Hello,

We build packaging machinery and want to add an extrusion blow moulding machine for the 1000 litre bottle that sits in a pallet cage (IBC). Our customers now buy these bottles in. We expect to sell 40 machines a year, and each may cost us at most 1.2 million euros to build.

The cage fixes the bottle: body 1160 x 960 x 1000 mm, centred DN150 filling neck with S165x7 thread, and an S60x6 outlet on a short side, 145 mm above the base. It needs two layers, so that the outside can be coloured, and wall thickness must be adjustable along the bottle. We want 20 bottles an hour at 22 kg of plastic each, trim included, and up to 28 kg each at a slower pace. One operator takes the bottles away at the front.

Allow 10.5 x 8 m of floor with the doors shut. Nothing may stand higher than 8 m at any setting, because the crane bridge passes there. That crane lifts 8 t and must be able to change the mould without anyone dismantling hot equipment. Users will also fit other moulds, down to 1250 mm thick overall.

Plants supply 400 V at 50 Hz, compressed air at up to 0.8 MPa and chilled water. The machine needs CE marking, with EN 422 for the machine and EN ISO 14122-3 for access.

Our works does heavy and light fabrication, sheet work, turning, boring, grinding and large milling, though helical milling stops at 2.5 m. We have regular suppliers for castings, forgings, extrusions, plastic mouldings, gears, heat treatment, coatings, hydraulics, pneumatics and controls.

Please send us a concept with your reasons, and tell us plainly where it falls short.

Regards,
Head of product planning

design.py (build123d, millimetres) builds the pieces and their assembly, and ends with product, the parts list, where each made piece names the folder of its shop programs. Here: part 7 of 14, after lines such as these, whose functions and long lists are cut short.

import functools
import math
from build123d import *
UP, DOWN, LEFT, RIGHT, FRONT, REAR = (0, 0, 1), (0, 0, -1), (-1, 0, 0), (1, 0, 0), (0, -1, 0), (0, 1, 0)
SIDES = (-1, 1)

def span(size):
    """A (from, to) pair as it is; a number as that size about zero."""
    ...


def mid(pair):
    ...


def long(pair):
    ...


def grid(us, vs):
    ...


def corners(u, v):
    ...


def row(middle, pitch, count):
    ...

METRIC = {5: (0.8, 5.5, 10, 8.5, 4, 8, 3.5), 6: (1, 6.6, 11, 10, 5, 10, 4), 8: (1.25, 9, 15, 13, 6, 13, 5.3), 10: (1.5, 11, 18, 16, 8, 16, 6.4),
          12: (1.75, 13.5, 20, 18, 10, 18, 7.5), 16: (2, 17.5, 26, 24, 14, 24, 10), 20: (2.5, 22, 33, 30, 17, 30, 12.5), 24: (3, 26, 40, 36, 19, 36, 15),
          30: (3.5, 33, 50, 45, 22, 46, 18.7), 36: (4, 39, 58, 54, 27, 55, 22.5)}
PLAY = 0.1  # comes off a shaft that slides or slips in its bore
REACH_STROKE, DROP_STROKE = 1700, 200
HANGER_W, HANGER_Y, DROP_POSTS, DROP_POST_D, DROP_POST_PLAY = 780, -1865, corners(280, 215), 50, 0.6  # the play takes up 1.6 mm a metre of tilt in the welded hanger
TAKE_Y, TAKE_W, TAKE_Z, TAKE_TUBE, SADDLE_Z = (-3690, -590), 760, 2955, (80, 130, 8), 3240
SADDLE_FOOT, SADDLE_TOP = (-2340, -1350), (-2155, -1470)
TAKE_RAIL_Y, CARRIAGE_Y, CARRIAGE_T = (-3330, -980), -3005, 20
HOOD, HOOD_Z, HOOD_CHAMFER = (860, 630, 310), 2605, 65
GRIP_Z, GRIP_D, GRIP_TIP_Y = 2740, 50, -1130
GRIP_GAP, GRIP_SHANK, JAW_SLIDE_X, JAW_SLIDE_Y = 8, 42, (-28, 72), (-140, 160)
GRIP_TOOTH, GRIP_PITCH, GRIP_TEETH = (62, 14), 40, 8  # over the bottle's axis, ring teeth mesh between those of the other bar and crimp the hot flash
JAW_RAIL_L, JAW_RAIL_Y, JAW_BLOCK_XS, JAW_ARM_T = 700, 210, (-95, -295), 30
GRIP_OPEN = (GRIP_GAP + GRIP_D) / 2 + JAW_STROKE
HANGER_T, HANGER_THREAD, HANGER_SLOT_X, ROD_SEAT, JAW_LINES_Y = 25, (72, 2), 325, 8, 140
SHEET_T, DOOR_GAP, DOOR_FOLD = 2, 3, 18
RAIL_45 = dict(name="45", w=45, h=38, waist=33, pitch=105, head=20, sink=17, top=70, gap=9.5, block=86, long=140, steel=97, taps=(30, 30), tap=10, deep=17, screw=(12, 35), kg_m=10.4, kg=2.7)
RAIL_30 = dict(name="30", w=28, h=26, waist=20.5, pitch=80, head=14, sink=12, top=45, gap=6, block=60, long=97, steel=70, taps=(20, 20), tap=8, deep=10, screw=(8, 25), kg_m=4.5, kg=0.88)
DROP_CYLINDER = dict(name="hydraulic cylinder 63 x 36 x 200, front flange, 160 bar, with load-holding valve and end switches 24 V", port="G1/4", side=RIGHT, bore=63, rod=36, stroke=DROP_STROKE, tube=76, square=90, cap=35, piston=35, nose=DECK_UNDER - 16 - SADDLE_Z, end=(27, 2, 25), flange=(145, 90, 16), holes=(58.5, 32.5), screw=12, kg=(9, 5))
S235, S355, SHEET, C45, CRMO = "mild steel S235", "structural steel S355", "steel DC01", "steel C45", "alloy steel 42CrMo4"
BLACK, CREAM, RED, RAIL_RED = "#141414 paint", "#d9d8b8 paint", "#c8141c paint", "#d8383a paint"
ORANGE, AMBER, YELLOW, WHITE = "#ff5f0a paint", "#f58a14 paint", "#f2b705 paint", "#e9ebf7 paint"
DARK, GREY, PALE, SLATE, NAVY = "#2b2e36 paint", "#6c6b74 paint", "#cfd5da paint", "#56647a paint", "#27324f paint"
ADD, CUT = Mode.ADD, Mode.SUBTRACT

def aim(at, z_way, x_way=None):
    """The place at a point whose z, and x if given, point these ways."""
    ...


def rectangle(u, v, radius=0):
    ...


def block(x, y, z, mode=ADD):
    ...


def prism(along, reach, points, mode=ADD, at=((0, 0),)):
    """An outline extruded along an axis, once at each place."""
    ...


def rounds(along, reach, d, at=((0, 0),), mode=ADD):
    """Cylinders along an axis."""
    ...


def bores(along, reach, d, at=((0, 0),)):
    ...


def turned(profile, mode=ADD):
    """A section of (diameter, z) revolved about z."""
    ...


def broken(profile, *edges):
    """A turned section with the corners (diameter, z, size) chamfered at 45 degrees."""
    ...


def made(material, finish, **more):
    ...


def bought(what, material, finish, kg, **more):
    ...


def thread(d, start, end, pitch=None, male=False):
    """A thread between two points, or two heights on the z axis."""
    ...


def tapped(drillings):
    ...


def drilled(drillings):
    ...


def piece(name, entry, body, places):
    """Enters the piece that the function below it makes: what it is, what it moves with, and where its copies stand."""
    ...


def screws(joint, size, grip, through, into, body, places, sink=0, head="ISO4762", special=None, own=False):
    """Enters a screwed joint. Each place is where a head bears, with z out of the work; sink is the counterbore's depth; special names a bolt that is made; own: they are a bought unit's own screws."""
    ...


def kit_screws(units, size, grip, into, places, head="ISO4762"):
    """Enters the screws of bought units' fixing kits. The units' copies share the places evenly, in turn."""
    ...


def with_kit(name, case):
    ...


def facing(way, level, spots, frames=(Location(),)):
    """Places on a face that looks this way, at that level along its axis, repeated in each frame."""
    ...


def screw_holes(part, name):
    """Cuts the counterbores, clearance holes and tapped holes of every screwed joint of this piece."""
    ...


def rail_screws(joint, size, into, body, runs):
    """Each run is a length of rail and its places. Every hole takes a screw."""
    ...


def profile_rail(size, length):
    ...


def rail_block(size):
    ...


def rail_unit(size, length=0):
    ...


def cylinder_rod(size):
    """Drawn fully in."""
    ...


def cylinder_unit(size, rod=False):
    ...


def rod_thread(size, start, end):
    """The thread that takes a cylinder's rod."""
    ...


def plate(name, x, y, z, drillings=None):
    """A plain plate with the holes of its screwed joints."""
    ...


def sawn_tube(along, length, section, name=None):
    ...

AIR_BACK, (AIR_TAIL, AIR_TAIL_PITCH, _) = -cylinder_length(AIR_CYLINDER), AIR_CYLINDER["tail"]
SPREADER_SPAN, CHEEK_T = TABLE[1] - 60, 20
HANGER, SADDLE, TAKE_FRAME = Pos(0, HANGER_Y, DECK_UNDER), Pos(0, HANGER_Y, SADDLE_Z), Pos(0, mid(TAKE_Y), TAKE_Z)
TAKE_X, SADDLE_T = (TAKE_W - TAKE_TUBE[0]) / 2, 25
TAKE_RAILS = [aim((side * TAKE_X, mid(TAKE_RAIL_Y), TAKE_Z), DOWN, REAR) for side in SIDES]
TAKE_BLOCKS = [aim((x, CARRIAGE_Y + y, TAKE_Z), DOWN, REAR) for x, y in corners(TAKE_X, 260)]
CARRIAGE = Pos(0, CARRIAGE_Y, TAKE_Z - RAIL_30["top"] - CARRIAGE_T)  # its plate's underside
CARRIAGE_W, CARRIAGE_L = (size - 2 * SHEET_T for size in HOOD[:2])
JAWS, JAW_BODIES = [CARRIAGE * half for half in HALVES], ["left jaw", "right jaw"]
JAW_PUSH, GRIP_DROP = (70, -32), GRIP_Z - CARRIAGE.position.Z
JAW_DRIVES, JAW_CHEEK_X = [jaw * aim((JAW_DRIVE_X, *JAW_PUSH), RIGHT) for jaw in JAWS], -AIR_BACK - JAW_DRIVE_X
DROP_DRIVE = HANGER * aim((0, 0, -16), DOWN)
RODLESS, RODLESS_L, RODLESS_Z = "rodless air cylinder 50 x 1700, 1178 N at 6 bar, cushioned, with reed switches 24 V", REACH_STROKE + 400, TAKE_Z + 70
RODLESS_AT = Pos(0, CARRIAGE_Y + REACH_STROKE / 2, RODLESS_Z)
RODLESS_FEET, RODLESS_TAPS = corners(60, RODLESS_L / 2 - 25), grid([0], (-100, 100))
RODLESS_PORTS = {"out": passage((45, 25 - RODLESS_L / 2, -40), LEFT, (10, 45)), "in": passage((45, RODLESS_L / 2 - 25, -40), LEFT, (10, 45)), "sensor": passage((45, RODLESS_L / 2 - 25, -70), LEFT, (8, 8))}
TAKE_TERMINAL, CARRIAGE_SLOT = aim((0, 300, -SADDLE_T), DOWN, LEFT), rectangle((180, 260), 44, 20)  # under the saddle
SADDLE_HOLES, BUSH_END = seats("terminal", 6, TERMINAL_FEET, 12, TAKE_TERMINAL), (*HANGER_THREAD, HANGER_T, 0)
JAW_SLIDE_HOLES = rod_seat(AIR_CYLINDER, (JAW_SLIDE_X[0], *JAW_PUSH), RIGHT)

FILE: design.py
@piece("Drop cylinder rod", cylinder_unit(DROP_CYLINDER, rod=True), "take-out", [DROP_DRIVE])
def make_drop_cylinder_rod():
    return cylinder_rod(DROP_CYLINDER)


@piece("Saddle plate", made(S235, CREAM, threads=[rod_thread(DROP_CYLINDER, 0, -SADDLE_T), *tapped(SADDLE_HOLES)]), "take-out", [SADDLE])
def make_saddle_plate():
    with BuildPart() as top:
        block(TAKE_W, tuple(y - HANGER_Y for y in SADDLE_TOP), (-SADDLE_T, 0))
        bores("z", (-SADDLE_T, 0), DROP_CYLINDER["end"][0])
        bores("z", (-SADDLE_T, 0), 40, grid((-HANGER_SLOT_X, HANGER_SLOT_X), [0]))
        drilled(SADDLE_HOLES)
        screw_holes(top, "Saddle plate")
    return top.part


@piece("Saddle cheek", made(S235, CREAM), "take-out", [Pos(side * (TAKE_W / 2 + 4), HANGER_Y, TAKE_Z) for side in SIDES])
def make_saddle_cheek():
    (a, b), (c, d) = ([y - HANGER_Y for y in ends] for ends in (SADDLE_FOOT, SADDLE_TOP))
    with BuildPart() as cheek:
        prism("x", 8, [(a, 20), (b, 20), (b, TAKE_TUBE[1]), (d, SADDLE_Z - TAKE_Z), (c, SADDLE_Z - TAKE_Z), (a, TAKE_TUBE[1])])
    return cheek.part


@piece("Take-out beam", made(S235, CREAM), "take-out", [TAKE_FRAME * Pos(side * TAKE_X, 0, TAKE_TUBE[1] / 2) for side in SIDES])
def make_take_out_beam():
    return sawn_tube("y", long(TAKE_Y) - 20, TAKE_TUBE, "Take-out beam")


@piece("Take-out end", made(S235, CREAM), "take-out", [Pos(0, y - side * 5, TAKE_Z) for side, y in zip(SIDES, TAKE_Y)])
def make_take_out_end():
    return plate(None, TAKE_W, 10, (0, TAKE_TUBE[1]))


@piece("Take-out tie", made(S235, CREAM), "take-out", [RODLESS_AT * Pos(0, y, 0) for y in span(RODLESS_L - 50)])
def make_take_out_tie():
    return plate("Take-out tie", TAKE_W - 2 * TAKE_TUBE[0], 100, (0, 25))


@piece("Take-out stop", made(S235, CREAM), "take-out", [TAKE_FRAME * Pos(x, y, 0) for x, y in corners(TAKE_X + 5, long(TAKE_Y) / 2 - 32)])
def make_take_out_stop():
    with BuildPart() as stop:
        rounds("z", (-115, 0), 40)
    return stop.part


@piece("Take-out rail", rail_unit(RAIL_30, long(TAKE_RAIL_Y)), "take-out", TAKE_RAILS)
def make_take_out_rail():
    return profile_rail(RAIL_30, long(TAKE_RAIL_Y))


@piece("Take-out rail block", rail_unit(RAIL_30), "carriage", TAKE_BLOCKS)
def make_take_out_rail_block():
    return rail_block(RAIL_30)


@piece("Reach cylinder", bought(RODLESS, "aluminium", "anodised aluminium", 17), "take-out", [RODLESS_AT])
def make_reach_cylinder():
    with BuildPart() as case:
        block(84, RODLESS_L, (-80, 0))
        for side in SIDES:
            end = (side * RODLESS_L / 2, side * (RODLESS_L / 2 - 50))
            block(90, end, (-100, 0))
            block(150, end, (-15, 0))
        bores("z", (-15, 0), METRIC[8][1], RODLESS_FEET)
        bores("y", RODLESS_L - 100, 50, [(0, -40)])
        bores("y", RODLESS_L - 40, 12, [(0, -40)])
        block(12, RODLESS_L - 100, (-80, -40), CUT)
        drilled(RODLESS_PORTS)
    return with_kit("Reach cylinder", case.part)


RODLESS_SOLE = CARRIAGE.position.Z + CARRIAGE_T - RODLESS_Z


@piece("Reach slider", bought(RODLESS, "aluminium", "anodised aluminium", 3, threads=[thread(8, (x, y, RODLESS_SOLE), (x, y, RODLESS_SOLE + 16)) for x, y in RODLESS_TAPS]), "carriage", [Pos(0, CARRIAGE_Y, RODLESS_Z)])
def make_reach_slider():
    with BuildPart() as slider:
        rounds("y", 300, 50 - PLAY, [(0, -40)])
        block(12 - PLAY, 300, (-90, -40))
        block(84, 300, (RODLESS_SOLE, -81))
        bores("z", (RODLESS_SOLE, RODLESS_SOLE + 16), 8, RODLESS_TAPS)
    return slider.part


@piece("Carriage plate", made(S235, AMBER), "carriage", [CARRIAGE])
def make_carriage_plate():
    with BuildPart() as carriage:
        block(CARRIAGE_W, CARRIAGE_L, (0, CARRIAGE_T))
        prism("z", (0, CARRIAGE_T), CARRIAGE_SLOT, CUT, grid([0], span(2 * JAW_LINES_Y)))  # the jaws' air lines
        screw_holes(carriage, "Carriage plate")
    return carriage.part


@piece("Jaw cheek", made(S235, AMBER, threads=[thread(AIR_TAIL, (0, *JAW_PUSH), (-CHEEK_T, *JAW_PUSH), AIR_TAIL_PITCH)]), "carriage", [jaw * Pos(-JAW_CHEEK_X, 0, 0) for jaw in JAWS])
def make_jaw_cheek():
    with BuildPart() as cheek:
        block((-CHEEK_T, 0), tuple(row(JAW_PUSH[0], 100, 2)), (-60, 0))
        bores("x", (-CHEEK_T, 0), AIR_TAIL, [JAW_PUSH])
    return cheek.part


@piece("Jaw rail", rail_unit(RAIL_45, JAW_RAIL_L), "carriage", facing(DOWN, 0, [(0, JAW_RAIL_Y)], JAWS))
def make_jaw_rail():
    return profile_rail(RAIL_45, JAW_RAIL_L)


JAW_SLIDES = [jaw * Pos(GRIP_OPEN, 0, 0) for jaw in JAWS]


JAW_SLIDE_Z, JAW_LUG_Y = (GRIP_DROP - 45, -65, -8), (JAW_PUSH[0] - 30, JAW_PUSH[0] + 30)  # sole, shoulder and top of the cylinder's lug
JAW_BLOCKS = facing(DOWN, 0, grid(JAW_BLOCK_XS, [JAW_RAIL_Y]), JAW_SLIDES)


@piece("Jaw rail block", rail_unit(RAIL_45), JAW_BODIES, JAW_BLOCKS)
def make_jaw_rail_block():
    return rail_block(RAIL_45)


@piece("Jaw arm", made(S235, DARK), JAW_BODIES, JAW_SLIDES)
def make_jaw_arm():
    (near, far), tip = row(JAW_RAIL_Y, RAIL_45["block"], 2), JAW_BLOCK_XS[1] - 50
    with BuildPart() as arm:  # it reaches past the other jaw, so that its two carriages take the grip's moment
        prism("z", (-RAIL_45["top"] - JAW_ARM_T, -RAIL_45["top"]), [(tip, near), (JAW_SLIDE_X[0], near), *((x, JAW_SLIDE_Y[1]) for x in JAW_SLIDE_X), (JAW_SLIDE_X[1], far), (tip, far)])
        screw_holes(arm, "Jaw arm")
    return arm.part


@piece("Jaw slide", made(S235, DARK, threads=tapped(JAW_SLIDE_HOLES)), JAW_BODIES, JAW_SLIDES)
def make_jaw_slide():
    with BuildPart() as slide:
        block(JAW_SLIDE_X, JAW_SLIDE_Y, JAW_SLIDE_Z[:2])
        block(JAW_SLIDE_X, JAW_LUG_Y, JAW_SLIDE_Z[1:])
        bores("y", JAW_SLIDE_Y, GRIP_SHANK, [(0, GRIP_DROP)])
        drilled(JAW_SLIDE_HOLES)
        screw_holes(slide, "Jaw slide")
    return slide.part


@piece("Gripper bar", made(C45, "chrome"), JAW_BODIES, [aim((side * GRIP_OPEN, CARRIAGE_Y + side * mid(JAW_SLIDE_Y), GRIP_Z), REAR) for side in SIDES])
def make_gripper_bar():
    (heel, shoulder), (crest, width), shank, tip = span(long(JAW_SLIDE_Y)), GRIP_TOOTH, GRIP_SHANK - 2 * PLAY, GRIP_TIP_Y - CARRIAGE_Y
    teeth = [corner for z in row(-CARRIAGE_Y - REACH_STROKE, GRIP_PITCH, GRIP_TEETH) for corner in ((GRIP_D, z - width / 2), (crest, z - 1), (crest, z + 1), (GRIP_D, z + width / 2))]
    with BuildPart() as bar:
        turned(broken([(0, heel), (shank, heel), (shank, shoulder), (GRIP_D, shoulder + 15), *teeth, (GRIP_D, tip), (0, tip)], (shank, heel, 2), (GRIP_D, tip, 5)))
        screw_holes(bar, "Gripper bar")
    return bar.part


HOOD_AT = Pos(0, CARRIAGE_Y, HOOD_Z)


def hood_section(inset, radius):
    w, cut = HOOD[0] / 2 - inset, HOOD_CHAMFER - inset * (1 - math.tan(math.pi / 8))
    half = [(w - cut, inset, radius), (w, inset + cut, radius), (w, HOOD[2])]
    return [(-p[0], *p[1:]) for p in half[::-1]] + half


@piece("Hood", made(SHEET, AMBER), "carriage", [HOOD_AT])
def make_hood():
    with BuildPart() as hood:
        prism("y", HOOD[1], hood_section(0, 2 * SHEET_T) + hood_section(SHEET_T, SHEET_T)[::-1])
        for side, (z, lean) in grid(SIDES, ((215, 1), (120, -1))):  # slanted vents
            slant = -side * lean * 22
            prism("x", HOOD[0], [(-slant - 6, -28), (6 - slant, -28), (slant + 6, 28), (slant - 6, 28)], CUT, grid(row(side * 155, 32, 7), [z]))
        screw_holes(hood, "Hood")
    return hood.part


@piece("Hood front", made(SHEET, AMBER), "carriage", [HOOD_AT * Pos(0, -HOOD[1] / 2, 0)])
def make_hood_front():
    with BuildPart() as end:
        prism("y", (0, SHEET_T), hood_section(SHEET_T, SHEET_T))
        prism("y", (0, SHEET_T), rectangle(11, 72), CUT, grid(row(0, 35, 21), (105, 205)))
    return end.part


@piece("Hood back", made(SHEET, AMBER), "carriage", [HOOD_AT * Pos(0, HOOD[1] / 2, 0)])
def make_hood_back():
    with BuildPart() as end:
        prism("y", (-SHEET_T, 0), hood_section(SHEET_T, SHEET_T))
        prism("y", (-SHEET_T, 0), rectangle(2 * GRIP_OPEN + 70, (GRIP_Z - HOOD_Z - 33, HOOD[2] + 20), 10), CUT)
    return end.part


kit_screws(["Drop cylinder"], (12, 35), 16, "Hanger floor", facing(UP, 0, corners(*DROP_CYLINDER["holes"]), [DROP_DRIVE]))
screws("drop posts", (16, 55), SADDLE_T, ["Saddle plate"], ["Drop post"], "take-out", facing(DOWN, -SADDLE_T, DROP_POSTS, [SADDLE]))
rail_screws("take-out rails", RAIL_30, "Take-out beam", "take-out", [(long(TAKE_RAIL_Y), TAKE_RAILS)])
kit_screws(["Reach cylinder"], (8, 25), 15, "Take-out tie", facing(DOWN, -15, RODLESS_FEET, [RODLESS_AT]))
screws("carriage", (8, 25), 16, ["Carriage plate"], [], "carriage", facing(UP, RAIL_30["top"] + 16, corners(*RAIL_30["taps"]), TAKE_BLOCKS), sink=CARRIAGE_T - 16)
screws("reach slider", (8, 25), 11, ["Carriage plate"], [], "carriage", facing(DOWN, CARRIAGE_T - 11, RODLESS_TAPS, [CARRIAGE]), sink=CARRIAGE_T - 11)
